Subject: Desktop robot arm for our lab catalogue

Hello,

We sell equipment to university labs and teaching workshops. They keep asking for a six-axis desktop arm with a parallel gripper and a wrist camera, to copy an operator's hand movements and record them. We expect to sell 100 a year.

It should carry 0.9 kg in the gripper at full reach and hold it there for ten minutes in a 25 °C room. We need at least 550 mm from the shoulder axis to the fingertips, a 270° sweep about the base, and 150° a second at every joint so that it keeps up with a hand. The jaws should open at least 80 mm and press with about 55 N each.

Bench space is short. The base with its leads must stand within 250 × 200 mm, and the parked arm must go under a shelf 450 mm above the bench. Some customers will bolt it down with M6, others will only clamp it. One person carries it between rooms, so keep it under 7 kg.

Our cabinet supplies 24 V, 1000 W, through a stop button and contactor, on an XT60 lead. Our software speaks CAN at 1 Mbit/s. The depth camera is already chosen: 42 × 42 × 23 mm, 60 g, two M3 threads 20 mm apart in its back, with its own USB lead. It must see the fingertips.

We are a 3D-printing shop with an assembly bench. Our beds take 250 × 210 mm, and the printers run rigid filament only. Labs do their own repairs, so a joint or a broken part should come off with hex keys and side cutters.

Regards,
Product manager

**Design reasoning**

**What 0.9 kg at full reach costs each joint**

I take links of 250 and 220 mm and a hand of 167 mm, 637 mm in all. The 87 mm beyond the request matters because an arm stretched to its limit can hold the tool in only one attitude.

The load sits 15 mm behind the fingertips' ends. That is 622 mm from the shoulder, 0.9 × 9.81 × 0.622 = 5.5 N·m, and 372 mm from the elbow, 3.3 N·m. The actuators further out add 7.0 N·m at the shoulder and 2.9 N·m at the elbow. With printed parts, camera and jaw guide I estimate 18 N·m and 9 N·m.

**An actuator in every joint**

Each joint is one bought unit with motor, planetary reducer, output bearing, encoders and driver in one case. The alternative is to set the elbow motor back at the shoulder and drive it by belt. That saves only 0.38 × 9.81 × 0.25 = 0.9 N·m and adds a belt and tensioner.

| Joints | Rated / peak | Speed |
|---|---|---|
| Waist, shoulder | 20 / 35 N·m | 600°/s |
| Elbow, wrist pitch | 9 / 27 N·m | 216°/s |
| Wrist yaw, tool roll, grip | 3 / 7 N·m | 720°/s |

The medium unit fails at the shoulder, where load and actuators alone take 12.5 N·m. The small one fails at the elbow, where the load alone takes 3.3 N·m. The waist lifts nothing, but its bearing takes the shoulder's whole tilting moment, so it gets the large unit too. At wrist pitch the load puts on at most 1.5 N·m, 166 mm from the axis. The small unit would hold that, but would leave little for contact with the bench.

**Folding under a shelf**

The links lie side by side, not in one plane. Folded 140°, two 80 mm wide links in one plane would overlap for the first 110 mm from the elbow. Side by side they pass. The parked elbow then tops out at 146 + 250 sin 50° + 40 = 378 mm.

**Links longer than the bed**

With their round ends the links are 330 and 300 mm long, so they must be split. Two pieces each would fit, but one would carry its groove lying flat, and the cheeks could peel along a layer. I use three. The ends carry tongues 14 mm thick, and the grooved middle prints on edge, so each layer runs round both grooves.

Seven M3 screws with trapped nuts close each splice. The tongue's holes lie 0.3 mm nearer the seam than the middle's, which is 0.1 mm more than the screws' play, so the screws draw the seam shut. Three cells of 22 × 20 mm lighten the 80 × 30 mm section.

**Torque through plastic**

All structural parts are printed in carbon-filled PLA. It is stiff, and at 100 arms a year seventeen different shapes don't justify moulds. Its weakness is creep under screw heads. Once the clamp relaxes, a large hub can rock on its locating pin by 0.1 mm at 16 mm radius, which is 4 mm at the fingertips.

So the hub screws from waist to wrist yaw, and the case screws from waist to wrist pitch, run in 54 knurled steel sleeves melted into the prints. The screws clamp metal to metal. A large hub slips at 6 × 6000 N × 0.15 × 0.016 m = 86 N·m, against a peak of 35. The worst pressure on the plastic is at the medium cases: 27 N·m on six sleeves at 25 mm radius is 180 N each, or 9 MPa on 5 × 4 mm.

**Keeping PLA below 50 °C**

The large unit loses 54 W at 20 N·m, so about 45 W at the shoulder's full load. Plastic won't carry that away. A 60 mm heat sink with a fan is glued to the rear cover, and the housing has a vented air gap. I estimate 1.9 W/K, which puts the case 24 K above the room, at 49 °C. Base, link drums and gripper barrel have vented gaps too. When any case reaches 50 °C, the controller folds the arm down under power.

**One housing for two wrist joints**

Yaw crosses pitch at a right angle, and roll crosses yaw 65.5 mm further on. That offset lets one printed housing serve both yaw and roll. The price is that the tool runs beside the forearm's line, and the forearm blocks yaw beyond 40° on one side.

**Jaws, teeth and soft tips**

A 12-tooth pinion of module 2 drives two opposed racks, each printed in one with its slider, on two carriages on one 150 mm rail. Each jaw moves 45 mm in 215° of pinion. A left-and-right-hand screw would hold its grip without power, but needs end bearings and many turns for the same stroke.

The driver's current limit is drawn at 1.3 N·m, which gives 1.3 / (2 × 0.012) = 54 N a jaw, short of the request even before friction. It must be raised to 1.4 N·m, which gives 58 N. At the very tip a carriage takes 58 N × 70 mm = 4.1 N·m, and it bears 7.4. The unit's full 7 N·m would give 292 N and 20 N·m, so the limit is stored on the bench before the gripper first runs.

The fingertips are TPU. The printers can't run it, so they are moulded in a small aluminium bench mould, 200 a year. The camera sits in a cup tilted 45°, and its centre line crosses the tool axis about 18 mm beyond the fingertips.

**Power, bus and leads**

A board under the waist actuator splits the 24 V into two feeds with slow 12 A fuses, one for the waist and one for the rest. It also carries a brake shunt. CAN runs from socket to socket with 120 Ω at each end.

Hard starts on both feeds at once would draw 19 + 24 = 43 A, and the supply gives 42 A. So the controller must cap the waist's torque as its speed rises, which isn't in the model yet. That holds that feed to 12 A and both to 36 A, at the price of a softer start.

Leads run outside the links, with a loop at each moving joint tied at both ends. At ±150° of waist travel this does without a slip ring, and a lab can change a lead.

**Building and repair**

- Set the inserts, sleeves and nuts.
- Fit the waist actuator from below, then the cover with its board.
- Screw on the shoulder housing through its empty bore, then slide in the shoulder actuator.
- Splice each link and fit its actuator, then screw the upper arm to the shoulder's output.
- Add both wrist housings to the forearm, reaching their hub screws through a window, and screw the forearm to the elbow's output.
- Build the gripper on the bench, tightening the sliders with each rack on a 0.4 mm shim, and screw it to its adapter on the roll output.
- Plug in the leads, glue on the cooler and tie the leads.

Repair runs the same way backwards. The waist actuator is the slowest to reach, since the shoulder must come off first.

**Check against the request**

- Load 0.9 kg at full reach: not met with brakes until the elbow has a stronger unit, then to be tested. Without brakes the shoulder needs about 18 of 20 N·m. The elbow uses its whole 9 N·m, and starts draw on its peak.
- Ten minutes' hold at 25 °C: to be tested with the brakes' weight. Without it I estimate 20 minutes at the elbow, and the shoulder settles 1 K below the plastic's limit.
- Reach: met, 637 mm where 550 mm is asked.
- Sweep: met, 300°, 30° more than needed.
- Speed: met up to the units' rated torque, the slowest being 216°/s against 150°/s. With the full load at full reach it is to be tested.
- Jaw opening: met, 90 mm for at least 80 mm.
- Grip: missed as drawn, 54 N of 55 N. At 1.4 N·m it is 58 N before friction, which may take 3 N of it; to be measured. The stored limit must then be reset, with the closing spring fitted, so that each jaw presses 55 N.
- Base: met when parked, 220 × 120 mm, and about 222 × 175 mm with lead loops, within 250 × 200 mm. How far the loops swing out as the waist turns is to be tested. If they pass that outline, the base needs a guide for them.
- Parked height: met, 378 mm under the 450 mm shelf.
- Fixing: met, four M6 holes and two feet for clamps.
- Mass: estimated 5.3 kg without brakes, to be weighed with them.
- Supply: missed as drawn, 43 A against the supply's 42 A. With the waist capped it is 12 + 24 = 36 A at most. The softer start is to be tested. The brakes' coils, the stronger elbow unit's extra draw and any error must fit into the 6 A left.
- Stop button: not met as drawn. If it opens the contactor at once, the arm falls, so it needs the brakes below. A timer that cuts the power 2 s later, with the arm lowered, is planned; whether the cabinet has one must be asked.
- CAN and camera: met. The units speak 1 Mbit/s over less than 5 m of bus, and this rate allows 40 m. The camera's 42 mm body sits in a 42.4 mm cup, on two M3 screws 20 mm apart. The fingertips' place in the picture is to be tested.
- Printing: met for the rigid parts, the longest being the 220 mm base. The fingertips need their mould, and a bench press or an outside moulder to fill it.
- Repair with hex keys and side cutters: met. Spare prints are sold with their sleeves and inserts melted in, a spare shoulder actuator with its cooler glued on, and a spare grip actuator with its current limit stored.

Weak spots: no joint has a brake, so the arm falls if the supply fails or the stop button cuts it, and the jaws have no lock. Shoulder, elbow and wrist pitch need units with spring-applied brakes built in, since these closed cases take none. The added weight takes the elbow past 9 N·m, so it needs a stronger unit, and the shoulder's heat must be worked out again. The jaws need a closing spring that holds 0.9 kg without current, sized from the tips' measured friction, yet weak enough for the limited motor to open them fully. The six arm joints have no mechanical stops, only the controller's limits. Waist, shoulder and elbow need fixed stops just past those limits. At the waist's full 600°/s the load alone brings 0.5 × 0.9 × (0.622 × 10.5)² = 19 J to a stop, too much for a bare printed lug, so buffers and their seats have to be worked out together with the braked units. The model below has none of the changes I call for yet, and no arm may ship without the brakes, the jaw spring and the stops. Stiffness and repeatability of the printed links are unmeasured, and must be measured before release.

design.py (build123d, millimetres) builds the pieces and their assembly, and ends with product, the parts list, where each made piece names the folder of its shop programs. Its other words: bodies: what moves as one, the first standing still; joins: how the copies of a body hold; joints: a tree, each at 0 in the pose drawn; flexible: thin and springy; stops: copies that meet at the end of a range; couples: gears, screws, belts and cables; cables: drawn only; order: each copy with the way it comes from, and how far; show: about six seconds of the product at work; stands: false if it is held, hung or bolted down; mounted: what a wall, door or bench holds; in_place: wound, tied or threaded where it sits; yearly: how many are made in a year; spec: the ratings, loads, sizes and flows of such a product; drives: what moves each axis; tools: tool points with their payload. Part 1 of 2:

FILE: design.py
"""Printed six-axis desktop arm with a parallel gripper and a wrist camera."""
import math
from collections import namedtuple

from build123d import *


UP = (Align.CENTER, Align.CENTER, Align.MIN)
DOWN = (Align.CENTER, Align.CENTER, Align.MAX)

# ---- Pose, in degrees
LEAN = 50  # upper arm above the horizontal, leaning back
FOLD = 140  # forearm from the line of the upper arm
PITCH = 40  # tool from the line of the forearm

# ---- Common to all printed pieces
EDGE = 2  # chamfer on outer edges
LEAD_IN = 0.5
FIT = 0.2  # play of pilots, pins, tongues' ends and dovetails
POCKET_PLAY = 0.5  # round an actuator's case

# ---- ISO 4762 cap screws, ISO 10673 captive washers, ISO 4032 and ISO 10511 nuts, heat-set inserts
Thread = namedtuple("Thread", "d pitch clear head_d head_h key sink_d washer_d washer_t sleeve_d")
M3 = Thread(3, 0.5, 3.4, 5.5, 3, 2.5, 6, 7, 0.5, 5)
M4 = Thread(4, 0.7, 4.5, 7, 4, 3, 7.6, 8, 0.5, 6)  # small washer, ISO 7092
M5 = Thread(5, 0.8, 5.5, 8.5, 5, 4, 9.5, 10, 1, 7.5)
M3_SMALL = M3._replace(washer_d=6)  # small washer, ISO 7092
WASHER_PLAY = 0.5
# From waist to wrist pitch, every screw of a hub or case runs in a steel sleeve that is melted into the plastic
# The screw clamps the sleeve metal to metal, so creep costs no preload, and the sleeve's flank passes the torque to the plastic without play.
#                 preload   slips at, friction 0.15   peak torque   on the plastic at peak
#   large hub     6 kN      86 N m                    35 N m        6 MPa
#   large case    2 kN      81 N m                    35 N m        6 MPa
#   medium hub    3 kN      36 N m                    27 N m        4 MPa
#   medium case   1.6 kN    36 N m                    27 N m        9 MPa
SLEEVE_TIGHT = 0.04
BUTTON_D, BUTTON_H, SMALL_KEY = 5.7, 1.65, 2  # ISO 7380 head, M3
NUT_AF, NUT_H, LOCK_NUT_H, LOCK_NUT_D = 5.5, 2.4, 4, 5.2
INSERT_D, INSERT_L, INSERT_HOLE = 4, 5.7, 7.5
DOWEL_D, DOWEL_L = 4, 8

# ---- Actuators. The case lies below its mounting face, z = 0; the output's face stands at z = face.
Unit = namedtuple("Unit", "d length boss_d face out_d case_pcd case_screw out_pcd out_screw tapped pilot_d pin_d opening")
LARGE = Unit(98, 53, 70, 9, 52, 90, M4, 32, M5, 10, 16, 4, 79)  # DM-J8009P
MEDIUM = Unit(57, 53.5, 40, 3, 35, 50, M3_SMALL, 27, M3, 7, 12, 3, 41)  # DM-J4340P
SMALL = Unit(56, 45, 40, 1, 35, 50, M3, 27, M3, 7, 12, 3, 41)  # DM-J4310
OUTPUT_PROUD, OUTPUT_DEPTH, OUTPUT_PLAY = 1, 12, 0.1
PILOT_H, PIN_H = 1.5, 3  # pilot and clocking pin on each output; the sleeved screws carry the torque
PIN_SLOT = 0.6  # the pin lies in a radial slot this much longer than wide, so that the pilot alone centres the hub
CASE_ANGLES = range(0, 360, 60)
OUTPUT_ANGLES = range(30, 360, 60)
COVER_SCREW_INSET, COVER_SCREW_D, REAR_PCD, REAR_TAPPED = 3.2, 5.4, 38, 4
SOCKET_Z, LARGE_SOCKET_R = 3.6, 36  # from the rear face, and from the axis
FIN_PITCH, FIN_COUNT = 5, 7  # cooling grooves of the large case
PLUG_W, PLUG_T, PLUG_NOSE, PLUG_GRIP, PLUG_KEY = 14, 5.2, 7, 9, 1.5  # XT30 2+2
PLUG_TIGHT = 0.04

# ---- Base: x along the feet, +y to the rear
BASE_W, BASE_H, BASE_R = 120, 81, 20
FOOT_W, FOOT_SPAN, FOOT_T, FOOT_FILLET = 80, 220, 10, 10
BOLT_X, BOLT_Y, BOLT_SINK_D = 94, 80, 15
BOLT_D = 6.6  # M6 table bolts
LARGE_WALL, LARGE_GRIP = 8, 3.5  # end wall that carries a large actuator, and what is left under its screws
BAY_W, BAY_H = 54, 18.5  # room for the power board, open to the rear, 1.5 over the inlet
BASE_TIE_Z = 42
AIR_D, AIR_Z, AIR_H = 104, 14, 52  # air gap round the actuator's case
VENT_W, VENT_PITCH, VENT_COUNT = 5, 10, 4  # slots that open the air gaps of base and shoulder
BASE_VENT_X, BASE_VENT_Z, BASE_VENT_L = 10, 44, 36  # air enters by the bay and leaves at the rear and the far side
COVER_D, COVER_T, COVER_FLOOR, COVER_RIM, COVER_EAR = 104, 5, 2.4, 4, 10
COVER_SUNK = 0.6  # the cover and its screws' heads lie inside the sole, so that the base stands on the sole alone
COVER_TOP = COVER_SUNK + COVER_T
COVER_SCREWS = [(x, y) for x in (-35, 35) for y in (-44, 44)]
BOARD_L, BOARD_W, BOARD_T, BOARD_R = 56, 52, 1.6, 3
BOARD_Y, BOARD_Z, BOARD_HOLE_D, BOARD_BOSS_D = 30, 7, 3.2, 8
BOARD_HOLES = [(x, y) for x in (-23, -4) for y in (-22, 22)]
FEED_SOCKET = (16.4, 7.4, 9)  # XT30 2+2
FEED_PLACES = [(-1, 0), (1, 16)]  # edge and place along it: one faces the waist actuator, one the rear
INLET_Y, INLET = -16, (15.5, 8.4, 14.2)  # XT60PW-M
BUS_SOCKET = (9.9, 6.1, 7)  # JST XH, 3 poles
FEED_ROW, FEED_PITCH, FEED_HOLE_D = 7, 5, 1.9  # power legs: from the socket's mouth, apart, drilled
INLET_ROW, INLET_PITCH, INLET_HOLE_D, BUS_PITCH = 16.35, 7.2, 2.7, 2.5

# ---- Shoulder
SHOULDER_Z = 146
SHOULDER_W, SHOULDER_DEPTH, SHOULDER_R = 120, 70, 15
SHOULDER_BOTTOM, SHOULDER_FLANK = 84.5, 160.5
SHOULDER_BARREL_D, SHOULDER_WINDOW_D = 107, 44  # round top with a window for the key
LARGE_HUB_D, SHOULDER_GRIP, SHOULDER_TIE_Z = 50, 8, 130
RIM_TIE_ANGLE, RIM_TIE_Y = 35, 29  # tie through the rim behind the actuator
SHOULDER_AIR_D, SHOULDER_AIR_INSET, SHOULDER_AIR_H = 103, 4, 46  # air gap over the actuator's cooling grooves
SHOULDER_VENT_Y, SHOULDER_VENT_Z, SHOULDER_VENT_L = -7, 135, 28  # air enters by the rear flank and leaves by the window

# ---- Cooler on the shoulder actuator's rear cover, between its plugs: it stands in for the heat path of a metal frame
COOLER_X = 8  # toward the rear, away from the folded gripper
SINK_W, SINK_BASE, SINK_FIN_T, SINK_FIN_H, SINK_FIN_PITCH, SINK_FINS = 60, 3, 0.4, 20, 2.2, 28
FAN_T, FAN_R, FAN_BORE, FAN_HUB, FAN_SCREW_PITCH, FAN_BLADES, FAN_BLADE_ANGLE = 15, 4, 57, 29, 50, 7, 40
GUARD_WIRE, GUARD_RINGS = 1.5, (16, 28, 40, 52)

# ---- Links: x along the link from its root's axis, z from the flat back toward hub and drum
Link = namedtuple("Link", "length seams rows root hub_d hub_h grip drum_d drum_h wall nuts_at_back ties")
UPPER = Link(250, (80, 158), (0, 11, 21, 31), LARGE, 50, 3, 17, 80, 53, 6, True, (112, 182))
FORE = Link(220, (60, 110), (0, 13, 21, 29), MEDIUM, 38, 4, 15, 76, 53.5, 8, False, (85, 150))
MEDIUM_GRIP = 4  # plastic under the screws of a medium actuator
HEAD_ROOM_D, HEAD_ROOM_H, HEAD_ROOM_MOUTH = 60, 1.4, 10  # recess round the forearm's hub for the elbow's case screws, open to the end
LINK_W, LINK_T = 80, 30
TONGUE_L, TONGUE_T, SPLICE_ROW, GROOVE_LEAD_IN = 15, 14, 7, 0.3
SPLICE_SINK, NUT_WALL = 3.5, 2  # heads and washers in one cheek, nuts trapped in the other
SPLICE_HOLE_D = 3.2  # ISO 273 fine
TONGUE_PLAY = 0.4  # the tongue's underside, printed on supports, takes half of it; the screws close the cheeks over the rest
DRAW_BORE = 0.3  # the tongue's holes lie this much nearer the seam, 0.1 more than the screws' play, which draws the seam shut
CELL_W, CELL_H, CELL_PITCH, CELL_CORNER, CELL_WALL = 22, 20, 25, 3, 4  # three cells between ribs lighten each link
DRUM_AIR_D, DRUM_AIR_Z, DRUM_AIR_H = 67, 27, 16  # air gap round the actuator's case
DRUM_VENT, DRUM_VENT_Z = (9, 8), 36
DRUM_VENT_ANGLES = {UPPER: range(30, 141, 22), FORE: range(80, 191, 22)}
TIE_Y = 18  # the leads' line on the links' hidden faces
TIE_POST = 14  # solid through the cells under each tie
EDGE_TIE, BACK_TIE = (238, 19), (184, -23)  # they relieve the plugs on the elbow and the wrist pitch actuator
TIE_LOOP, TIE_W, TIE_T, TIE_LIFT, TIE_HEAD = 10, 2.5, 1, 1, (5, 4.7, 3.6)

# ---- Wrist housing: z along its own actuator, hub toward -y
WRIST_W, WRIST_NECK, WRIST_R = 66, 2, 13
WRIST_BACK, WRIST_FRONT, WRIST_WALL = 21.5, 23, 6
WRIST_HUB_D, WRIST_HUB_FACE = 38, 47.5
WINDOW_W, WINDOW_H, WINDOW_R = 40, 26, 5
DRIVER_D = 4.5  # four notches in the window's edges pass a straight 4 mm bit to the hub's screws
WRIST_TIE_Y, RELIEF_TIE_Y = -15, -18  # one holds the leads that go on, one relieves the plug of the lead that comes in
HUB_GRIP = 15  # plastic under the heads of the M3 x 20 hub screws

# ---- Gripper: z along the tool, x along the rail, camera toward -y
BARREL_D, BARREL_H, PAD_W, PAD_Y = 74, 56, 25, 37.5
ADAPTER_HUB_D, ADAPTER_HUB_H, ADAPTER_T = 35, 10, 10
ADAPTER_AIR_D, ADAPTER_AIR_H, ADAPTER_RIB = 39, 5, 4  # air behind the actuator's driver, between ribs to the long screws
GRIPPER_WALL, GRIPPER_GRIP, GRIPPER_OPENING = 10.5, 4.5, 39
GRIPPER_CASE_ANGLES = (60, 120, 240, 300)  # the other two lie under the rail
STAY_PCD, STAY_ANGLES, STAY_GRIP = 64.6, (50, 130, 230, 310), 50  # long screws into the adapter
BARREL_PIN_ANGLES = (90, 270)  # dowels between adapter and barrel
NOTCH_W, NOTCH_H = 15, 7
BARREL_AIR_D, BARREL_AIR_Z, BARREL_AIR_H = 67, 9, 34  # air gap round the actuator's case
BARREL_FLUTES = [range(-40, 41, 20), range(60, 121, 20), range(140, 221, 20)]  # its corners, in degrees
BARREL_VENT, BARREL_VENT_Z, BARREL_VENT_ANGLES = (6, 12), 32, (-5, 10, 25, 75, 90, 105)
BARREL_TIE_ANGLE, BARREL_TIE_Z = -30, 23.5  # it holds both leads, and so relieves the plugs of actuator and camera
BEAM_W, BEAM_H, BEAM_R = 22, 7.5, 2
STOP_T, STOP_H, STOP_R = 8, 17, 4
BED_W, BED_H, BED_LIP = 12, 6, 0.8
LUG_L, LUG_SPAN, LUG_R, LUG_PLAY = 17, 56, 5, 0.4
OPENING = 90

# ---- Rail MGN9 with two MGN9C carriages
RAIL_L, RAIL_W, RAIL_H, RAIL_WAIST, RAIL_PITCH, RAIL_HOLES = 150, 9, 6.5, 7.4, 20, 8
RAIL_HOLE_D, RAIL_SINK = 3.5, 3.5
RAIL_SCREWS = (-30, 30, -70, -50, 50, 70)  # the middle two holes lie over the pinion
CARRIAGE_L, CARRIAGE_STEEL, CARRIAGE_W, CARRIAGE_TOP, CARRIAGE_GAP, CARRIAGE_TAPPED = 28.9, 18.9, 20, 10, 2, 3
# The carriage's holes are only 3 deep, so its screws engage 2.5
CARRIAGE_HOLES = [(x, y) for x in (-5, 5) for y in (-7.5, 7.5)]

# ---- Pinion and racks, printed solid. The driver's stored current limit holds the grip to 1.3 N m, 55 N a jaw, and the teeth to 15 MPa.
MODULE, TEETH, SHIFT, PRESSURE_ANGLE, ROOT_FILLET = 2, 12, 0.3, 20, 0.7
BACKLASH = 0.4  # all of it comes off the racks' teeth; it lets a rack stand 0.55 nearer the pinion
PINION_HUB_D, PINION_GRIP, DRIVE_AF, DRIVE_H = 37, 5, 12, 6  # a flange with a hexagon that drives the pinion
GEAR_W, NECK_D, NECK_L, PINION_WEB = 5.8, 20, 4.2, 2
RACK_L, RACK_W, RACK_GAPS = 85, 5.5, 12  # each rack is one with its slider, and ends in a gap that clears the pinion's next tooth at the open stop
RACK_DROP = 10  # the rack's top below the carriage's top
SLIDER_L, SLIDER_W, SLIDER_ROOF, SLIDER_SKIRT, SLIDER_R, SLIDER_GRIP = 30, 40, 5, 7.5, 2, 5.5
DOVETAIL, DOVETAIL_LAND, DOVETAIL_STOP = (25, 30, 4), 0.8, 3  # neck, width, height
LOCK_X, LOCK_Y = 11, 18
LOCK_BOSS_D, LOCK_BOSS_H = 7.4, 9  # boss that closes the wall round each insert

# ---- Fingers
FLANGE_W, FLANGE_T = 45, 7
FINGER_L, FINGER_T, FINGER_W, TIP_W, TIP_T, FINGER_HEEL, BACKING_L = 45, 15, 30, 10, 1, 5, 30
FINGER_SCREWS = [(-5.7, 10), (5.7, 10), (0, 23)]  # across, along
FINGER_SINK_D, FINGER_SKIN, FINGER_POCKET_R, FINGER_NUT_SINK = 7.5, 3, 2, 7.6
FINGER_PROUD = 0.5  # the soft faces meet before the sliders do
FINGER_POCKETS = [(7.5, 15), (18.5, 30)]
FINGER_DRAFT, POCKET_DRAFT = 0.5, 1  # in degrees
FINGER_WEB = 11.4  # the first pocket is blind from both sides, so that its cores end at the screws' pins
TIP_POCKETS = [[(3, 32.3), (8.5, 32.3), (6.5, 34.8), (3, 34.8)], [(2.5, 36.3), (5.5, 36.3), (2.5, 40.3)]]

# ---- Camera, RealSense D405, and its holder
CAMERA_W, CAMERA_H, CAMERA_R, CAMERA_SCREW_PITCH, CAMERA_TAPPED = 42, 23, 8, 20, 4
GLASS_W, GLASS_T, LENS_D, LENS_PITCH = 38, 1, 9, 18
USB_Z, USB_W, USB_T, USB_NOSE, USB_LOCK_PITCH, USB_GRIP = 6.5, 12.5, 2.4, 5, 18, (14, 6, 9)  # USB 3 Micro-B
HOST_GRIP, HOST_SHELL, HOST_SLOT = (16, 8, 20), (12, 4.5, 12), (11.4, 2, 9)  # USB-A
CUP_W, CUP_H, CUP_R, CUP_WALL, CUP_TILT = 48, 26, 11, 3, 45
CUP_OUT, CUP_ALONG = 72.5, 31  # middle of the cup's back, from the holder's foot
CUP_WINDOW_W, CUP_WINDOW_H, CUP_WINDOW_R = 27, 13.5, 2
HOLDER_Z, HOLDER_L, HOLDER_FOOT_T, HOLDER_ARM_T, HOLDER_FILLET, HOLDER_NOSE_R = 5.5, 30, 6, 9.5, 10, 2
HOLDER_SCREWS = [(x, 4.5) for x in (-7.5, 7.5)]
HOLDER_KEY, KEY_Z, KEY_L = (11, 15, 3.4), 19, 9  # dovetail that holds the foot down under the arm

# ---- Sizes that follow
PINION_R = MODULE * TEETH / 2
RACK_PITCH = math.pi * MODULE
JAW_X = (OPENING + SLIDER_L) / 2 + FINGER_PROUD
BEAM_L = 2 * JAW_X + SLIDER_L + 2 * STOP_T
TOOL_L = WRIST_FRONT - WRIST_WALL + SMALL.face + ADAPTER_HUB_H + ADAPTER_T + BARREL_H + BED_H + CARRIAGE_TOP + SLIDER_ROOF + FLANGE_T + FINGER_L


def spot(origin, z_dir=(0, 0, 1), x_dir=(1, 0, 0)):
    return Plane(origin, x_dir, z_dir).location


def ring(pcd, angles, z=0):
    return [Rot(0, 0, a) * Pos(pcd / 2, 0, z) for a in angles]


FLIP = Rot(180, 0, 0)


# ---- Features that several pieces share; most work on the part that is being built, air_gap and dovetail return a shape
def drill(places, d, depth):
    with Locations(*places):
        Cylinder(d / 2, depth, align=DOWN, mode=Mode.SUBTRACT)


def lead_in(places, d):
    with Locations(*places):
        Cone(d / 2 - LEAD_IN, d / 2 + LEAD_IN, 2 * LEAD_IN, align=DOWN, mode=Mode.SUBTRACT)


def dowel_holes(places):
    drill(places, DOWEL_D + FIT, DOWEL_L / 2 + FIT)
    lead_in(places, DOWEL_D + FIT)


def screw_holes(heads, thread, grip, sink, washers=False, sleeves=False):
    """Holes for screws or their sleeves below the faces that the heads bear on, counterbores above them."""
    drill(heads, thread.sleeve_d if sleeves else thread.clear, grip)
    drill([h * FLIP for h in heads], thread.washer_d + WASHER_PLAY if washers else thread.sink_d, sink)


def case_screws(unit, grip, angles=CASE_ANGLES):
    return ring(unit.case_pcd, angles, grip)


def hub_screws(unit, grip):
    return ring(unit.out_pcd, OUTPUT_ANGLES, grip)


def actuator_seat(at, unit, depth, wall, grip, opening=None, angles=CASE_ANGLES):
    """Pocket for a case, with the opening and the screws in its end wall."""
    drill([at], unit.d + POCKET_PLAY, depth)
    lead_in([at * Pos(0, 0, -depth) * FLIP], unit.d + POCKET_PLAY)
    drill([at * FLIP], opening or unit.opening, wall)
    if not opening:
        lead_in([at * Pos(0, 0, wall)], unit.opening)
    sleeved = unit is not SMALL
    screw_holes([at * s for s in case_screws(unit, grip, angles)], unit.case_screw, grip, wall - grip, sleeved, sleeved)


def hub_seat(at, unit, grip, sink, washers=True, sleeves=True):
    """Face of a hub on an output: a bore for the pilot, a slot for the pin, and six screws."""
    drill([at * FLIP], unit.pilot_d + FIT, PILOT_H + LEAD_IN)
    lead_in([at * FLIP], unit.pilot_d + FIT)
    pin = Plane(at * Pos(unit.out_pcd / 2, 0, 0))
    with BuildSketch(pin) as slot:
        SlotCenterToCenter(PIN_SLOT, unit.pin_d + FIT)
    extrude(slot.sketch, PIN_H + LEAD_IN, mode=Mode.SUBTRACT)
    with BuildSketch(pin) as mouth:
        SlotCenterToCenter(PIN_SLOT, unit.pin_d + FIT + 2 * LEAD_IN)
    extrude(mouth.sketch, LEAD_IN, taper=45, mode=Mode.SUBTRACT)
    screw_holes([at * s for s in hub_screws(unit, grip)], unit.out_screw, grip, sink, washers, sleeves)


def air_gap(unit, d, z, height):
    """A ring of air that keeps the warm case off the wall."""
    with BuildPart() as gap:
        with BuildSketch(Plane.XZ) as section:
            with Locations((0, z)):
                Rectangle(d / 2, height, align=Align.MIN)
            chamfer(section.vertices().group_by(Axis.X)[-1], (d - unit.d) / 2)
        revolve(axis=Axis.Z)
    return gap.part


def vent_row(at, length, depth):
    """A row of slots into a flat face; they lie along y."""
    with BuildSketch(Plane(at)) as slots:
        with GridLocations(VENT_PITCH, 0, VENT_COUNT, 1):
            SlotOverall(length, VENT_W, rotation=90)
    extrude(slots.sketch, -depth, mode=Mode.SUBTRACT)


def vent_ring(at, d, angles, size):
    """Slots through a round wall."""
    with BuildSketch(*[Plane(at * p * spot((0, 0, 0), (1, 0, 0), (0, 1, 0))) for p in ring(d, angles)]) as slots:
        RectangleRounded(*size, EDGE)
    extrude(slots.sketch, -d / 4, mode=Mode.SUBTRACT)


def dovetail(plane, size, play=0):
    """Section of a dovetail that stands on the plane's x axis."""
    neck, wide, high = size
    half = [(neck / 2 + play, 0), (wide / 2 + play, high - DOVETAIL_LAND), (wide / 2 + play, high + play)]
    with BuildSketch(plane) as section:
        Polygon(*half, *[(-x, y) for x, y in reversed(half)], align=None)
    return section.sketch


def tie_tunnel(at):
    """Tunnel for a cable tie under a face; the leads run along y."""
    with BuildSketch(Plane(at * Pos(0, 0, TIE_LIFT) * Rot(90, 0, 0))) as tunnel:
        Circle(TIE_LOOP / 2 + TIE_T + 0.6)
        Circle(TIE_LOOP / 2, mode=Mode.SUBTRACT)
    extrude(tunnel.sketch, TIE_W / 2 + 0.5, both=True, mode=Mode.SUBTRACT)


def plug_nose(at, mode, tight=0):
    """The keyed section of an XT30 2+2 plug, into the face at z = 0."""
    with BuildSketch(Plane(at)) as section:
        Rectangle(PLUG_W + tight, PLUG_T + tight)
        chamfer(section.vertices().group_by(Axis.X)[0], PLUG_KEY)
    extrude(section.sketch, -PLUG_NOSE, mode=mode)


# ---- Base and shoulder
J1_SEAT = Pos(0, 0, BASE_H - LARGE_WALL) * Rot(0, 0, 90)
BASE_TIE = spot((-TIE_Y, BASE_W / 2, BASE_TIE_Z), (0, 1, 0), (-1, 0, 0))
COVER_INSERTS = [Pos(x, y, COVER_TOP) * FLIP for x, y in COVER_SCREWS]


def cover_outline(play):
    with BuildSketch() as outline:
        Circle(COVER_D / 2 + play)
        Rectangle(BAY_W + 2 * COVER_RIM + 2 * play, BASE_W / 2, align=(Align.CENTER, Align.MIN))
        for x, y in COVER_SCREWS:
            with Locations(Pos(x, y) * Rot(0, 0, math.degrees(math.atan2(y, x))) * Pos(-COVER_EAR / 2, 0)):
                SlotCenterToCenter(COVER_EAR, COVER_EAR + 2 * play)
    return outline.sketch


def make_base():
    with BuildPart() as base:
        with BuildSketch():
            RectangleRounded(BASE_W, BASE_W, BASE_R)
        extrude(amount=BASE_H)
        chamfer(base.edges().group_by(Axis.Z)[-1], EDGE)
        with BuildSketch(Plane.XZ):  # feet for table clamps
            Rectangle(FOOT_SPAN, FOOT_T, align=(Align.CENTER, Align.MIN))
            Rectangle(BASE_W + 2 * FOOT_FILLET, FOOT_T + FOOT_FILLET, align=(Align.CENTER, Align.MIN))
            with Locations((0, FOOT_T + FOOT_FILLET)), GridLocations(BASE_W + 2 * FOOT_FILLET, 0, 2, 1):
                Circle(FOOT_FILLET, mode=Mode.SUBTRACT)
        extrude(amount=FOOT_W / 2, both=True)
        with Locations((0, 0, BASE_H)), GridLocations(BOLT_X, BOLT_Y, 2, 2):
            CounterBoreHole(BOLT_D / 2, BOLT_SINK_D / 2, BASE_H - FOOT_T)
        extrude(cover_outline(FIT), COVER_TOP, mode=Mode.SUBTRACT)
        actuator_seat(J1_SEAT, LARGE, BASE_H - LARGE_WALL - COVER_TOP, LARGE_WALL, LARGE_GRIP)
        add(air_gap(LARGE, AIR_D, AIR_Z, AIR_H), mode=Mode.SUBTRACT)
        Box(BAY_W, BASE_W / 2, BAY_H, align=(Align.CENTER, Align.MIN, Align.MIN), mode=Mode.SUBTRACT)
        vent_row(spot((BASE_VENT_X, BASE_W / 2, BASE_VENT_Z), (0, 1, 0)), BASE_VENT_L, BASE_R)
        vent_row(spot((-BASE_W / 2, 0, BASE_VENT_Z), (-1, 0, 0), (0, 1, 0)), BASE_VENT_L, BASE_R)
        drill(COVER_INSERTS, INSERT_D, INSERT_HOLE)
        tie_tunnel(BASE_TIE)
    return base.part


BOARD_SEAT = Pos(0, BOARD_Y, BOARD_Z) * Rot(0, 0, 90)
BOARD_INSERTS = [BOARD_SEAT * Pos(x, y) for x, y in BOARD_HOLES]
COVER_HEADS = [Pos(x, y, COVER_SUNK + M3.head_h) * FLIP for x, y in COVER_SCREWS]


def make_base_cover():
    boss_h = BOARD_Z - COVER_SUNK
    with BuildPart() as cover:
        extrude(Pos(0, 0, COVER_SUNK) * cover_outline(0), COVER_T)
        with BuildSketch(Plane.XY.offset(COVER_SUNK + COVER_FLOOR)):
            Circle(COVER_D / 2 - COVER_RIM)
            Rectangle(BAY_W, BASE_W / 2 - COVER_RIM / 2, align=(Align.CENTER, Align.MIN))
        extrude(amount=COVER_T, mode=Mode.SUBTRACT)
        with Locations(*BOARD_INSERTS):
            Cylinder(BOARD_BOSS_D / 2, boss_h, align=DOWN)
        with Locations((0, BASE_W / 2 - COVER_RIM / 2, COVER_SUNK)):  # ledge under the connectors
            Box(BAY_W - 2 * FIT, COVER_RIM, boss_h, align=UP)
        drill(BOARD_INSERTS, INSERT_D, boss_h)
        screw_holes(COVER_HEADS, M3, COVER_T, M3.head_h)
    return cover.part


def make_power_board():  # inlet, two fused feeds with surge clamps, brake shunt and the bus's first terminator
    with BuildPart() as board:
        with BuildSketch():
            RectangleRounded(BOARD_L, BOARD_W, BOARD_R)
            with Locations(*BOARD_HOLES):
                Circle(BOARD_HOLE_D / 2, mode=Mode.SUBTRACT)
            with Locations((BOARD_L / 2 - INLET_ROW, INLET_Y)), GridLocations(0, INLET_PITCH, 1, 2):
                Circle(INLET_HOLE_D / 2, mode=Mode.SUBTRACT)
            with Locations(*[(side * (BOARD_L / 2 - FEED_ROW), y + side * leg) for side, y in FEED_PLACES for leg in (0, FEED_PITCH)]):
                Circle(FEED_HOLE_D / 2, mode=Mode.SUBTRACT)
        extrude(amount=BOARD_T)
    return board.part


J1_FACE_Z = BASE_H - LARGE_WALL + LARGE.face
J2_SEAT = spot((0, LARGE_WALL - SHOULDER_DEPTH / 2, SHOULDER_Z - J1_FACE_Z), (0, -1, 0))
SHOULDER_TIE = spot((SHOULDER_W / 2, TIE_Y, SHOULDER_TIE_Z - J1_FACE_Z), (1, 0, 0), (0, 1, 0))
RIM_TIE = Pos(0, RIM_TIE_Y, SHOULDER_Z - J1_FACE_Z) * Rot(0, RIM_TIE_ANGLE, 0) * Pos(0, 0, SHOULDER_BARREL_D / 2)


def make_shoulder_housing():
    axis_z, bottom = SHOULDER_Z - J1_FACE_Z, SHOULDER_BOTTOM - J1_FACE_Z
    with BuildPart() as housing:
        with BuildSketch(Plane.XZ) as profile:
            with Locations((0, bottom)):
                Rectangle(SHOULDER_W, SHOULDER_FLANK - SHOULDER_BOTTOM, align=(Align.CENTER, Align.MIN))
            fillet(profile.vertices().group_by(Axis.Y)[0], SHOULDER_R)
            chamfer(profile.vertices().group_by(Axis.Y)[-1], EDGE)
            with Locations((0, axis_z)):
                Circle(SHOULDER_BARREL_D / 2)
        extrude(amount=SHOULDER_DEPTH / 2, both=True)
        chamfer(housing.faces().filter_by(Axis.Y).edges(), EDGE)
        Cylinder(LARGE_HUB_D / 2, bottom, align=UP)
        actuator_seat(J2_SEAT, LARGE, SHOULDER_DEPTH - LARGE_WALL, LARGE_WALL, LARGE_GRIP)
        hub_seat(Pos(), LARGE, SHOULDER_GRIP, axis_z - SHOULDER_GRIP)
        drill([Pos(0, 0, axis_z) * FLIP], SHOULDER_WINDOW_D, SHOULDER_BARREL_D)
        add(J2_SEAT * FLIP * air_gap(LARGE, SHOULDER_AIR_D, SHOULDER_AIR_INSET, SHOULDER_AIR_H), mode=Mode.SUBTRACT)
        vent_row(spot((SHOULDER_W / 2, SHOULDER_VENT_Y, SHOULDER_VENT_Z - J1_FACE_Z), (1, 0, 0), (0, 0, 1)), SHOULDER_VENT_L, SHOULDER_W / 4)
        tie_tunnel(SHOULDER_TIE)
        tie_tunnel(RIM_TIE)
    return housing.part


# ---- Links, each spliced from three prints
def link_hub(link):
    return Pos(0, 0, LINK_T + link.hub_h) * FLIP


def link_seat(link):
    return Pos(link.length, 0, link.drum_h - link.wall)


def link_cheek(link):
    """The face that the splice screws enter and the leads run on."""
    return Pos(0, 0, LINK_T) if link.nuts_at_back else FLIP


def link_ties(link):
    side = 1 if link.nuts_at_back else -1
    relief = spot((EDGE_TIE[0], LINK_W / 2, EDGE_TIE[1]), (0, 1, 0)) if link is UPPER else Pos(*BACK_TIE) * FLIP
    return [*[link_cheek(link) * Pos(x, side * TIE_Y) * Rot(0, 0, -90) for x in link.ties], relief]


def splice_row(link, end):
    """Places on the cheek; x points to the seam."""
    x = (link.seams[0] + SPLICE_ROW, link.seams[1] - SPLICE_ROW)[end]
    return [link_cheek(link) * Pos(x, y) * Rot(0, 0, 180 * (1 - end)) for y in sorted({s * y for y in link.rows for s in (-1, 1)})]


def splice_heads(link, end):
    return [p * Pos(DRAW_BORE / 2, 0, -SPLICE_SINK) for p in splice_row(link, end)]


def splice_nuts(link, end):
    return [p * Pos(DRAW_BORE / 2, 0, -(LINK_T + TONGUE_T) / 2 - NUT_WALL) * FLIP for p in splice_row(link, end)]


def link_bar(link, start, end):
    with BuildSketch() as outline:
        with Locations((link.length / 2, 0)):
            SlotCenterToCenter(link.length, LINK_W)
    extrude(outline.sketch, LINK_T)
    chamfer(faces().filter_by(Axis.Z).edges(), EDGE)
    with Locations(((start + end) / 2, 0, 0)):
        Box(end - start, 2 * LINK_W, LINK_T, align=UP, mode=Mode.INTERSECT)


def link_cells(link, start, end):
    """The cells between two places along the link; hub and drum keep a closed wall."""
    with BuildPart() as cells:
        with BuildSketch(Plane.YZ.offset(start)) as section:
            with Locations((0, LINK_T / 2)), GridLocations(CELL_PITCH, 0, 3, 1):
                Rectangle(CELL_W, CELL_H)
            chamfer(section.vertices(), CELL_CORNER)
        extrude(amount=end - start)
        Cylinder(link.root.out_pcd / 2 + link.root.out_screw.washer_d / 2 + WASHER_PLAY + CELL_WALL, LINK_T, align=UP, mode=Mode.SUBTRACT)
        with Locations((link.length, 0, 0)):
            Cylinder(MEDIUM.d / 2 + CELL_WALL, LINK_T, align=UP, mode=Mode.SUBTRACT)
        with Locations(*[(t.position.X, t.position.Y, 0) for t in link_ties(link)]):
            Box(TIE_POST, TIE_POST, LINK_T, align=UP, mode=Mode.SUBTRACT)
    add(cells.part, mode=Mode.SUBTRACT)


def link_tongue(link, end):
    with BuildSketch(Plane.XZ) as tongue:
        with Locations((link.seams[end], LINK_T / 2)):
            Rectangle(TONGUE_L, TONGUE_T, align=((Align.MIN, Align.MAX)[end], Align.CENTER))
        chamfer(tongue.vertices().group_by(Axis.X)[end - 1], LEAD_IN)
    extrude(tongue.sketch, LINK_W / 2, both=True)
    drill([p * Pos(DRAW_BORE, 0) for p in splice_row(link, end)], SPLICE_HOLE_D, LINK_T)


def link_root(link):
    with BuildPart() as root:
        link_bar(link, -LINK_W, link.seams[0])
        link_tongue(link, 0)
        if link is FORE:
            with BuildSketch(Plane.XY.offset(LINK_T)):
                Circle(HEAD_ROOM_D / 2)
                Rectangle(LINK_W / 2, HEAD_ROOM_MOUTH, align=(Align.MAX, Align.CENTER))
            extrude(amount=-HEAD_ROOM_H, mode=Mode.SUBTRACT)
        Cylinder(link.hub_d / 2, LINK_T + link.hub_h, align=UP)
        chamfer(root.edges().group_by(Axis.Z)[-1], LEAD_IN)
        hub_seat(link_hub(link), link.root, link.grip, LINK_T)
        link_cells(link, 0, link.seams[0] - CELL_WALL)
    return root.part


def link_middle(link):
    with BuildPart() as middle:
        link_bar(link, *link.seams)
        with Locations(*[(x, 0, LINK_T / 2) for x in link.seams]):
            Box(2 * (TONGUE_L + FIT), LINK_W, TONGUE_T + TONGUE_PLAY, mode=Mode.SUBTRACT)
        lips = middle.edges().filter_by(Axis.Y).filter_by_position(Axis.Z, 2 * EDGE, LINK_T - 2 * EDGE).group_by(Axis.X)
        chamfer(lips[0] + lips[-1], GROOVE_LEAD_IN)
        for end in (0, 1):
            drill(splice_row(link, end), SPLICE_HOLE_D, LINK_T)
            drill([p * FLIP for p in splice_heads(link, end)], M3_SMALL.washer_d + WASHER_PLAY, SPLICE_SINK)
            with BuildSketch(*[Plane(p) for p in splice_nuts(link, end)]):  # nut slots, open to the seam
                RegularPolygon((NUT_AF + FIT) / 2, 6, major_radius=False)
                Rectangle(SPLICE_ROW, NUT_AF + FIT, align=(Align.MIN, Align.CENTER))
            extrude(amount=NUT_H + FIT, mode=Mode.SUBTRACT)
        tie_tunnel(link_ties(link)[0])
        link_cells(link, link.seams[0] + TONGUE_L + CELL_WALL, link.seams[1] - TONGUE_L - CELL_WALL)
    return middle.part


def link_drum(link):
    with BuildPart() as drum:
        link_bar(link, link.seams[1], link.length + LINK_W)
        link_tongue(link, 1)
        with Locations((link.length, 0, LINK_T / 2)):
            Cylinder(link.drum_d / 2, link.drum_h - LINK_T / 2, align=UP)
        chamfer(drum.edges().group_by(Axis.Z)[-1], EDGE)
        actuator_seat(link_seat(link), MEDIUM, link.drum_h - link.wall, link.wall, MEDIUM_GRIP)
        add(Pos(link.length, 0) * air_gap(MEDIUM, DRUM_AIR_D, DRUM_AIR_Z, DRUM_AIR_H), mode=Mode.SUBTRACT)
        vent_ring(Pos(link.length, 0, DRUM_VENT_Z), link.drum_d, DRUM_VENT_ANGLES[link], DRUM_VENT)
        for tie in link_ties(link)[1:]:
            tie_tunnel(tie)
        link_cells(link, link.seams[1] + CELL_WALL, link.length)
    return drum.part


def make_upper_arm_root():
    return link_root(UPPER)


def make_upper_arm_middle():
    return link_middle(UPPER)


def make_upper_arm_drum():
    return link_drum(UPPER)


def make_forearm_root():
    return link_root(FORE)


def make_forearm_middle():
    return link_middle(FORE)


def make_forearm_drum():
    return link_drum(FORE)


# ---- Wrist: one housing serves both yaw and roll
WRIST_SEAT = Pos(0, 0, WRIST_FRONT - WRIST_WALL)
WRIST_HUB = spot((0, -WRIST_HUB_FACE, 0), (0, 1, 0), (0, 0, 1))
WRIST_TIE = spot((WRIST_W / 2, WRIST_TIE_Y, 0), (1, 0, 0), (0, 1, 0))
RELIEF_TIE = spot((WRIST_W / 2, RELIEF_TIE_Y, -WRIST_BACK - TIE_LIFT), (1, 0, 0), (0, 0, 1))


def make_wrist_housing():
    with BuildPart() as housing:
        with BuildSketch(Plane.XY.offset(-WRIST_BACK)):
            with Locations((0, -WRIST_NECK / 2)):
                RectangleRounded(WRIST_W, WRIST_W + WRIST_NECK, WRIST_R)
        extrude(amount=WRIST_BACK + WRIST_FRONT)
        chamfer(housing.edges().group_by(Axis.Z)[-1], EDGE)
        with Locations(WRIST_HUB):
            Cylinder(WRIST_HUB_D / 2, WRIST_HUB_FACE, align=UP)
        chamfer(housing.faces().sort_by(Axis.Y)[0].edges(), LEAD_IN)
        actuator_seat(WRIST_SEAT, SMALL, WRIST_BACK + WRIST_FRONT - WRIST_WALL, WRIST_WALL, WRIST_WALL - M3.head_h)
        hub_seat(WRIST_HUB, SMALL, HUB_GRIP, WRIST_HUB_FACE - HUB_GRIP)
        with BuildSketch(Plane.XZ):  # window through which the key reaches the hub's screws
            RectangleRounded(WINDOW_W, WINDOW_H, WINDOW_R)
        extrude(amount=-WRIST_W, mode=Mode.SUBTRACT)
        drill([WRIST_HUB * s for s in hub_screws(SMALL, WRIST_HUB_FACE + WRIST_W / 2)], DRIVER_D, WRIST_W / 2)
        tie_tunnel(WRIST_TIE)
        tie_tunnel(RELIEF_TIE)
    return housing.part


# ---- Gripper
ADAPTER_FACE = Pos(0, 0, ADAPTER_HUB_H + ADAPTER_T)
GRIPPER_SEAT = Pos(0, 0, BARREL_H - GRIPPER_WALL)
RAIL_SEAT = Pos(0, 0, BARREL_H + BED_H)
HOLDER_SEAT = Pos(0, -PAD_Y, HOLDER_Z)
RAIL_INSERTS = [RAIL_SEAT * Pos(x, 0) for x in RAIL_SCREWS]
GRIPPER_TIE = Rot(0, 0, BARREL_TIE_ANGLE) * spot((BARREL_D / 2, 0, BARREL_TIE_Z), (1, 0, 0), (0, 0, 1))
BARREL_PINS = ring(STAY_PCD, BARREL_PIN_ANGLES)
HOLDER_HOLES = [spot((x, 0, z), (0, -1, 0)) for x, z in HOLDER_SCREWS]


def barrel_outline(z):
    with BuildSketch(Plane.XY.offset(z)) as outline:
        Circle(BARREL_D / 2)
        Rectangle(PAD_W, PAD_Y, align=(Align.CENTER, Align.MAX))
    return outline.sketch


def make_gripper_adapter():
    with BuildPart() as adapter:
        extrude(barrel_outline(ADAPTER_HUB_H), ADAPTER_T)
        chamfer(adapter.edges().group_by(Axis.Z)[0], EDGE)
        Cylinder(ADAPTER_HUB_D / 2, ADAPTER_HUB_H, align=UP)
        chamfer(adapter.edges().group_by(Axis.Z)[0], LEAD_IN)
        hub_seat(Pos(), SMALL, HUB_GRIP, ADAPTER_T, sleeves=False)
        drill([ADAPTER_FACE * p for p in ring(STAY_PCD, STAY_ANGLES)], INSERT_D, INSERT_HOLE)
        dowel_holes([ADAPTER_FACE * p for p in BARREL_PINS])
        with BuildSketch(Plane(ADAPTER_FACE)):
            Circle(SMALL.d / 2)
            Circle(ADAPTER_AIR_D / 2, mode=Mode.SUBTRACT)
            with Locations(*ring(SMALL.d, STAY_ANGLES)):
                Rectangle(SMALL.d, ADAPTER_RIB, mode=Mode.SUBTRACT)
        extrude(amount=-ADAPTER_AIR_H, mode=Mode.SUBTRACT)
    return adapter.part


def barrel_air():
    """The wall stays whole round the long screws and behind the pad."""
    with BuildPart() as air:
        add(air_gap(SMALL, BARREL_AIR_D, BARREL_AIR_Z, BARREL_AIR_H))
        with BuildSketch():
            for angles in BARREL_FLUTES:
                Polygon((0, 0), *[p.position for p in ring(BARREL_AIR_D - FIT, angles)], align=None)
        extrude(amount=BARREL_H, mode=Mode.INTERSECT)
    return air.part


def make_gripper_base():
    with BuildPart() as base:
        extrude(barrel_outline(0), BARREL_H)
        with BuildSketch(Plane.XZ) as beam:  # beam with a stop at each end
            with Locations((0, BARREL_H - BEAM_H)):
                Rectangle(BEAM_L, BEAM_H + STOP_H, align=(Align.CENTER, Align.MIN))
            fillet(beam.vertices().group_by(Axis.Y)[-1], STOP_R)
            with Locations((0, BARREL_H)):
                Rectangle(BEAM_L - 2 * STOP_T, STOP_H, align=(Align.CENTER, Align.MIN), mode=Mode.SUBTRACT)
        extrude(amount=BEAM_W / 2, both=True)
        sides = base.faces().filter_by(Axis.Y).edges().filter_by_position(Axis.Z, BARREL_H, BARREL_H + STOP_H)
        fillet([e for e in sides if abs(e.center().X) > BEAM_L / 2 - STOP_T + 1], BEAM_R)
        with Locations(RAIL_SEAT * Pos(0, 0, BED_LIP)):  # the rail's bed, with a lip on each side
            Box(BEAM_L - 2 * STOP_T, BED_W, BED_H + BED_LIP, align=DOWN)
            Box(BEAM_L - 2 * STOP_T, RAIL_W + FIT, BED_LIP, align=DOWN, mode=Mode.SUBTRACT)
        with BuildSketch(Plane.YZ) as lugs:  # they hold the racks in mesh
            with Locations((0, BARREL_H)):
                Rectangle(LUG_SPAN, BED_H, align=(Align.CENTER, Align.MIN))
                fillet(lugs.vertices().group_by(Axis.Y)[-1], LUG_R)
                Rectangle(SLIDER_W + 2 * LUG_PLAY, BED_H, align=(Align.CENTER, Align.MIN), mode=Mode.SUBTRACT)
        extrude(amount=LUG_L / 2, both=True)
        actuator_seat(GRIPPER_SEAT, SMALL, BARREL_H - GRIPPER_WALL, GRIPPER_WALL + BED_H + BED_LIP, GRIPPER_GRIP, GRIPPER_OPENING, GRIPPER_CASE_ANGLES)
        Box(BARREL_D, NOTCH_W, NOTCH_H, align=UP, mode=Mode.SUBTRACT)  # notches for the plugs
        screw_holes(ring(STAY_PCD, STAY_ANGLES, STAY_GRIP), M3, STAY_GRIP, BARREL_H - STAY_GRIP)
        drill(RAIL_INSERTS, INSERT_D, INSERT_HOLE)
        tie_tunnel(GRIPPER_TIE)
        drill([HOLDER_SEAT * p for p in HOLDER_HOLES], INSERT_D, INSERT_HOLE)
        dowel_holes([p * FLIP for p in BARREL_PINS])
        key = HOLDER_SEAT * Pos(0, 0, KEY_Z)
        extrude(dovetail(Plane(key), HOLDER_KEY, FIT), KEY_L + LEAD_IN, dir=(0, 0, 1), mode=Mode.SUBTRACT)
        with Locations(key):  # the holder's dovetail enters here
            Box(HOLDER_KEY[1] + 2 * LEAD_IN, HOLDER_KEY[2] + FIT, KEY_L + 2 * LEAD_IN, align=(Align.CENTER, Align.MIN, Align.MAX), mode=Mode.SUBTRACT)
        add(barrel_air(), mode=Mode.SUBTRACT)
        vent_ring(Pos(0, 0, BARREL_VENT_Z), BARREL_D, BARREL_VENT_ANGLES, BARREL_VENT)
    return base.part


def involute_angle(r):
    """Half the angle that a pinion tooth takes up at radius r."""
    alpha = math.radians(PRESSURE_ANGLE)
    roll = math.acos(min(PINION_R * math.cos(alpha) / r, 1))
    thick = MODULE * (math.pi / 2 + 2 * SHIFT * math.tan(alpha))
    return math.degrees(thick / 2 / PINION_R + math.tan(alpha) - alpha - math.tan(roll) + roll)


def gear_outline():
    """A gap faces each rack."""
    root, start, tip = PINION_R + MODULE * (SHIFT - 1.25), PINION_R * math.cos(math.radians(PRESSURE_ANGLE)), PINION_R + MODULE * (SHIFT + 1)
    radii = [start + (tip - start) * (k / 5) ** 1.5 for k in range(6)]
    with BuildSketch() as tooth:
        with BuildLine():
            flanks = [[Vector(r, 0).rotate(Axis.Z, side * involute_angle(r)) for r in radii] for side in (-1, 1)]
            for flank in flanks:
                Spline(*flank)
                Line((0, 0), flank[0])
            ThreePointArc(flanks[0][-1], (tip, 0), flanks[1][-1])
        make_face()
    with BuildSketch() as outline:
        Circle(root)
        with PolarLocations(0, TEETH, start_angle=180 / TEETH):
            add(tooth.sketch)
        fillet([v for v in outline.vertices() if Vector(v).length < root + FIT], ROOT_FILLET)
    return outline.sketch


PINION_SEAT = Pos(0, 0, PINION_GRIP)
PINION_INSERT = PINION_SEAT * Pos(0, 0, DRIVE_H)
PINION_HEAD = Pos(0, 0, DRIVE_H + PINION_WEB)


def make_pinion():
    with BuildPart() as pinion:
        Cylinder(NECK_D / 2, NECK_L, align=UP)
        extrude(Pos(0, 0, NECK_L) * gear_outline(), GEAR_W)
        with BuildSketch():
            RegularPolygon((DRIVE_AF + FIT) / 2, 6, major_radius=False)
        extrude(amount=DRIVE_H, mode=Mode.SUBTRACT)
        screw_holes([PINION_HEAD], M3, PINION_WEB, GEAR_W)
    return pinion.part


def make_pinion_hub():
    with BuildPart() as hub:
        Cylinder(PINION_HUB_D / 2, PINION_GRIP, align=UP)
        chamfer(hub.edges().group_by(Axis.Z)[0], LEAD_IN)
        with BuildSketch(Plane(PINION_SEAT)):
            RegularPolygon(DRIVE_AF / 2, 6, major_radius=False)
        extrude(amount=DRIVE_H)
        chamfer(hub.edges().group_by(Axis.Z)[-1], LEAD_IN)
        hub_seat(Pos(), SMALL, PINION_GRIP, DRIVE_H, washers=False, sleeves=False)
        drill([PINION_INSERT], INSERT_D, INSERT_HOLE)
    return hub.part


LOCK_INSERTS = [Pos(LOCK_X, y, SLIDER_ROOF) for y in (-LOCK_Y, LOCK_Y)]
RACK_TIP_Y = MODULE * (1 - SHIFT) - PINION_R
RACK_GAP_X = [(k - 1.5) * RACK_PITCH - JAW_X for k in range(RACK_GAPS)]
DOVETAIL_END = Plane.YZ.offset(SLIDER_L / 2)


def make_slider():
    """The origin lies on the carriage, and +x is outward."""
    mouth = RACK_PITCH / 2 + BACKLASH + 2 * MODULE * math.tan(math.radians(PRESSURE_ANGLE))
    with BuildPart() as slider:
        with BuildSketch(Plane.XY.offset(-RACK_DROP)):
            RectangleRounded(SLIDER_L, SLIDER_W, SLIDER_R)
        extrude(amount=SLIDER_ROOF + RACK_DROP)
        with Locations(*LOCK_INSERTS):
            Cylinder(LOCK_BOSS_D / 2, LOCK_BOSS_H, align=DOWN)
        extrude(Pos(0, 0, SLIDER_ROOF) * dovetail(DOVETAIL_END, DOVETAIL), DOVETAIL_STOP - SLIDER_L)
        Box(SLIDER_L, CARRIAGE_W + FIT, RACK_DROP, align=DOWN, mode=Mode.SUBTRACT)
        with Locations((0, SLIDER_W / 2, -SLIDER_SKIRT)):  # the other jaw's rack passes here
            Box(SLIDER_L, SLIDER_W, RACK_DROP, align=DOWN, mode=Mode.SUBTRACT)
        with BuildSketch(Plane.XY.offset(-RACK_DROP)) as rack:
            with Locations((SLIDER_L / 2, RACK_TIP_Y)):
                Rectangle(RACK_L, SLIDER_W / 2 + RACK_TIP_Y, align=Align.MAX)
            fillet(rack.vertices().group_by(Axis.Y)[0], SLIDER_R)
            with Locations(*[Pos(x, RACK_TIP_Y) * Rot(0, 0, 180) for x in RACK_GAP_X]):
                Trapezoid(mouth, 2.25 * MODULE, 90 - PRESSURE_ANGLE, align=(Align.CENTER, Align.MIN), mode=Mode.SUBTRACT)
        extrude(amount=-RACK_W)
        screw_holes([Pos(x, y, SLIDER_GRIP) for x, y in CARRIAGE_HOLES], M3, SLIDER_GRIP, DOVETAIL[2])
        drill(LOCK_INSERTS, INSERT_D, INSERT_HOLE)
    return slider.part


def finger_taper(z):
    """The fingers' outline across x, from their heel at z."""
    with BuildSketch(Plane.YZ) as taper:
        Polygon((-FINGER_W / 2, z), (FINGER_W / 2, z), (FINGER_W / 2, z + FINGER_HEEL), (TIP_W / 2, z + FINGER_L),
                (-TIP_W / 2, z + FINGER_L), (-FINGER_W / 2, z + FINGER_HEEL), align=None)
    return taper.sketch


FINGER_SEAT = Pos(-SLIDER_L / 2 - FINGER_PROUD, 0, FLANGE_T)
FINGER_HEADS = [spot((FINGER_T - FINGER_SKIN, y, z), (-1, 0, 0), (0, 1, 0)) for y, z in FINGER_SCREWS]

FINGER_NUTS = [spot((SLIDER_L + FINGER_PROUD - FINGER_NUT_SINK, y, z), (1, 0, 0), (0, 1, 0)) for y, z in FINGER_SCREWS]


def make_finger_adapter():
    inner, outer = FINGER_SEAT.position.X + FINGER_T, SLIDER_L / 2
    with BuildPart() as adapter:
        with BuildSketch(Plane.XZ):  # backing for the soft tip
            Polygon((inner - FINGER_HEEL, FLANGE_T), (outer, FLANGE_T), (outer, FLANGE_T + BACKING_L), (inner, FLANGE_T + BACKING_L),
                    (inner, FLANGE_T + FINGER_HEEL), align=None)
        extrude(amount=FINGER_W / 2, both=True)
        extrude(finger_taper(FLANGE_T), SLIDER_L, both=True, mode=Mode.INTERSECT)
        with BuildSketch():
            RectangleRounded(SLIDER_L, FLANGE_W, SLIDER_R)
        extrude(amount=FLANGE_T)
        extrude(dovetail(DOVETAIL_END, DOVETAIL, FIT), DOVETAIL_STOP - SLIDER_L, mode=Mode.SUBTRACT)  # the grip presses it against the closed end
        drill([Pos(LOCK_X, y, FLANGE_T) for y in (-LOCK_Y, LOCK_Y)], M3.clear, FLANGE_T)
        drill([FINGER_SEAT * p for p in FINGER_NUTS], M3.clear, SLIDER_L - FINGER_T)
        with BuildSketch(*[Plane(FINGER_SEAT * p) for p in FINGER_NUTS]):
            RegularPolygon((NUT_AF + FIT) / 2, 6, major_radius=False)
        extrude(amount=FINGER_NUT_SINK, mode=Mode.SUBTRACT)
    return adapter.part


def make_fingertip():
    """The gripping face lies on x = 0, and the mould parts on y = 0."""
    with BuildPart() as tip:
        with BuildSketch(Plane.XZ):
            Polygon((0, 0), (FINGER_T - FINGER_HEEL, 0), (FINGER_T, FINGER_HEEL), (FINGER_T, BACKING_L), (2 * TIP_T, FINGER_L - 2.5 * TIP_T),
                    (TIP_T, FINGER_L), (0, FINGER_L), align=None)
        extrude(amount=FINGER_W / 2, taper=FINGER_DRAFT)
        with BuildSketch(Plane.XZ):
            for corners in TIP_POCKETS:
                Polygon(*corners, align=None)
        extrude(amount=FINGER_W / 2, taper=-POCKET_DRAFT, mode=Mode.SUBTRACT)
        for (start, end), web in zip(FINGER_POCKETS, (FINGER_WEB, 0)):  # they let the face give
            with BuildSketch(Plane.XZ.offset(FINGER_W / 2)):
                with Locations((FINGER_T / 2, (start + end) / 2)):
                    RectangleRounded(FINGER_T - 2 * FINGER_SKIN, end - start, FINGER_POCKET_R)
            extrude(amount=(FINGER_W - web) / 2, dir=(0, 1, 0), taper=POCKET_DRAFT, mode=Mode.SUBTRACT)
        mirror(about=Plane.XZ)
        extrude(finger_taper(0), FINGER_T, mode=Mode.INTERSECT)
        drill(FINGER_HEADS, M3.clear, FINGER_SKIN)
        drill([p * FLIP for p in FINGER_HEADS], FINGER_SINK_D, FINGER_T)
    return tip.part


CUP = Pos(0, -CUP_OUT, CUP_ALONG) * Rot(-CUP_TILT, 0, 0)
CAMERA_HEADS = [Pos(x, 0) * FLIP for x in (-CAMERA_SCREW_PITCH / 2, CAMERA_SCREW_PITCH / 2)]
USB_SOCKET = spot((-CAMERA_W / 2, 0, USB_Z), (-1, 0, 0), (0, 1, 0))


def make_camera_holder():
    with BuildPart() as holder:
        with BuildSketch(Plane(CUP)):
            RectangleRounded(CUP_W, CUP_W, CUP_R)
        extrude(amount=CUP_H)
        chamfer(holder.faces().filter_by(Plane(CUP)).edges(), LEAD_IN)
        with BuildSketch(Plane.YZ) as arm:
            Polygon((0, 0), (0, HOLDER_L), (CAMERA_H - CUP_OUT - HOLDER_FOOT_T, HOLDER_L), (CAMERA_H - CUP_OUT - HOLDER_FOOT_T, HOLDER_L - HOLDER_ARM_T),
                    (-HOLDER_FOOT_T, HOLDER_L - HOLDER_ARM_T), (-HOLDER_FOOT_T, 0), align=None)
            fillet(arm.vertices().group_by(Axis.X)[1].sort_by(Axis.Y)[-1], HOLDER_FILLET)
            fillet(arm.vertices().group_by(Axis.Y)[0].sort_by(Axis.X)[0], HOLDER_NOSE_R)
        extrude(amount=PAD_W / 2, both=True)
        with BuildSketch(Plane(CUP).offset(CUP_WALL)):
            RectangleRounded(CAMERA_W + 2 * FIT, CAMERA_W + 2 * FIT, CAMERA_R + FIT)
        extrude(amount=CUP_H, mode=Mode.SUBTRACT)
        chamfer(holder.faces().filter_by(Plane(CUP)).sort_by(Axis(CUP))[-1].inner_wires()[0].edges(), LEAD_IN)
        with BuildSketch(Plane(CUP * spot((0, 0, CUP_WALL + LEAD_IN + CUP_WINDOW_H / 2), (-1, 0, 0), (0, 1, 0)))):
            RectangleRounded(CUP_WINDOW_W, CUP_WINDOW_H, CUP_WINDOW_R)
        extrude(amount=CUP_W, mode=Mode.SUBTRACT)
        drill([CUP * p for p in CAMERA_HEADS], M3.clear, CUP_WALL)
        drill([p * FLIP for p in HOLDER_HOLES], M3.clear, HOLDER_FOOT_T)
        extrude(dovetail(Plane.XY.offset(KEY_Z), HOLDER_KEY), KEY_L, dir=(0, 0, 1))
    return holder.part


# ---- Bought units
def sockets(unit):
    """The two power and bus sockets of an actuator; z points out of them."""
    if unit is LARGE:
        return [Rot(0, 0, a) * Pos(0, LARGE_SOCKET_R, -unit.length) * FLIP for a in (0, 180)]
    return [Rot(0, 0, a) * spot((unit.d / 2, 0, SOCKET_Z - unit.length), (1, 0, 0), (0, 1, 0)) for a in (0, 180)]


def make_actuator_case(unit):
    """Stator, reducer ring, output bearing, encoders and driver in one case."""
    rear = Pos(0, 0, -unit.length) * FLIP
    with BuildPart() as case:
        Cylinder(unit.d / 2, unit.length, align=DOWN)
        chamfer(case.edges().group_by(Axis.Z)[-1], LEAD_IN)
        if unit.face > OUTPUT_PROUD:
            Cylinder(unit.boss_d / 2, unit.face - OUTPUT_PROUD, align=UP)
        drill([Pos(0, 0, unit.face)], unit.out_d + 2 * OUTPUT_PLAY, OUTPUT_DEPTH)
        drill(case_screws(unit, 0), unit.case_screw.d, unit.tapped)
        for socket in sockets(unit):
            plug_nose(socket, Mode.SUBTRACT)
        cover_screws = [rear * p for p in ring(unit.d - 2 * COVER_SCREW_INSET, range(45, 360, 90))]
        drill(cover_screws, COVER_SCREW_D, 2.5)
        with Locations(*[p * Pos(0, 0, -0.5) for p in cover_screws]):
            Cylinder(COVER_SCREW_D / 2 - 0.5, 2, align=DOWN)
        with BuildSketch(*[Plane(p) for p in cover_screws]):
            RegularPolygon(1, 6, major_radius=False)
        extrude(amount=-2, mode=Mode.SUBTRACT)
        drill([rear * p for p in ring(REAR_PCD, range(45, 360, 90))], M3.d, REAR_TAPPED)
        if unit is LARGE:
            with Locations((0, 0, -unit.length / 2)), Locations(*[(0, 0, FIN_PITCH * (k - FIN_COUNT // 2)) for k in range(FIN_COUNT)]):
                Torus(unit.d / 2, FIN_PITCH / 5, mode=Mode.SUBTRACT)
        else:
            with Locations((0, -unit.d / 2, SOCKET_Z - unit.length)):  # service port
                Box(8, 6, 3, mode=Mode.SUBTRACT)
    return case.part


def make_actuator_output(unit):
    """The planet carrier's flange; its face lies on z = 0."""
    with BuildPart() as output:
        Cylinder(unit.out_d / 2, OUTPUT_DEPTH, align=DOWN)
        Cylinder(unit.pilot_d / 2, PILOT_H, align=UP)
        with Locations((unit.out_pcd / 2, 0)):
            Cylinder(unit.pin_d / 2, PIN_H, align=UP)
        chamfer(output.edges().filter_by_position(Axis.Z, PILOT_H, PIN_H).filter_by(GeomType.CIRCLE), 0.3)
        drill(hub_screws(unit, 0), unit.out_screw.d, unit.tapped)
    return output.part


def make_heat_sink():
    with BuildPart() as sink:
        Box(SINK_W, SINK_W, SINK_BASE, align=UP)
        with Locations((0, 0, SINK_BASE)), GridLocations(0, SINK_FIN_PITCH, 1, SINK_FINS):
            Box(SINK_W, SINK_FIN_T, SINK_FIN_H, align=UP)
    return sink.part


def make_fan():
    """Frame, rotor, finger guard and their screws as one."""
    with BuildPart() as fan:
        with BuildSketch():
            RectangleRounded(SINK_W, SINK_W, FAN_R)
            Circle(FAN_BORE / 2, mode=Mode.SUBTRACT)
            Circle(FAN_HUB / 2)
        extrude(amount=FAN_T)
        with Locations(*[Rot(0, 0, 360 * k / FAN_BLADES) * Pos(0, 0, FAN_T / 2) * Rot(FAN_BLADE_ANGLE, 0, 0) for k in range(FAN_BLADES)]):
            Box(FAN_BORE / 2 - GUARD_WIRE, FAN_T, 1, align=(Align.MIN, Align.CENTER, Align.CENTER))
        with BuildSketch(Plane.XY.offset(FAN_T)):
            for d in reversed(GUARD_RINGS):
                Circle(d / 2)
                Circle(d / 2 - GUARD_WIRE, mode=Mode.SUBTRACT)
            with PolarLocations(0, 2, 45, 180):
                Rectangle(FAN_SCREW_PITCH * math.sqrt(2), GUARD_WIRE)
        extrude(amount=GUARD_WIRE)
        with Locations((0, 0, FAN_T)), GridLocations(FAN_SCREW_PITCH, FAN_SCREW_PITCH, 2, 2):
            Cylinder(M3.head_d / 2, M3.head_h, align=UP)
    return fan.part


def rail_bar(length, play, mode):
    w, n, h = RAIL_W / 2 + play, RAIL_WAIST / 2 + play, RAIL_H
    half = [(w, 0), (w, 0.45 * h), (n, 0.58 * h), (n, 0.68 * h), (w, 0.8 * h), (w, 0.95 * h + play), (w - 0.05 * h, h + play)]
    with BuildSketch(Plane.YZ) as section:
        Polygon(*half, *[(-y, z) for y, z in reversed(half)], align=None)
    extrude(section.sketch, length / 2, both=True, mode=mode)


def make_rail():
    with BuildPart() as rail:
        rail_bar(RAIL_L, 0, Mode.ADD)
        with Locations((0, 0, RAIL_H)), GridLocations(RAIL_PITCH, 0, RAIL_HOLES, 1):
            CounterBoreHole(RAIL_HOLE_D / 2, M3.sink_d / 2, RAIL_SINK)
    return rail.part
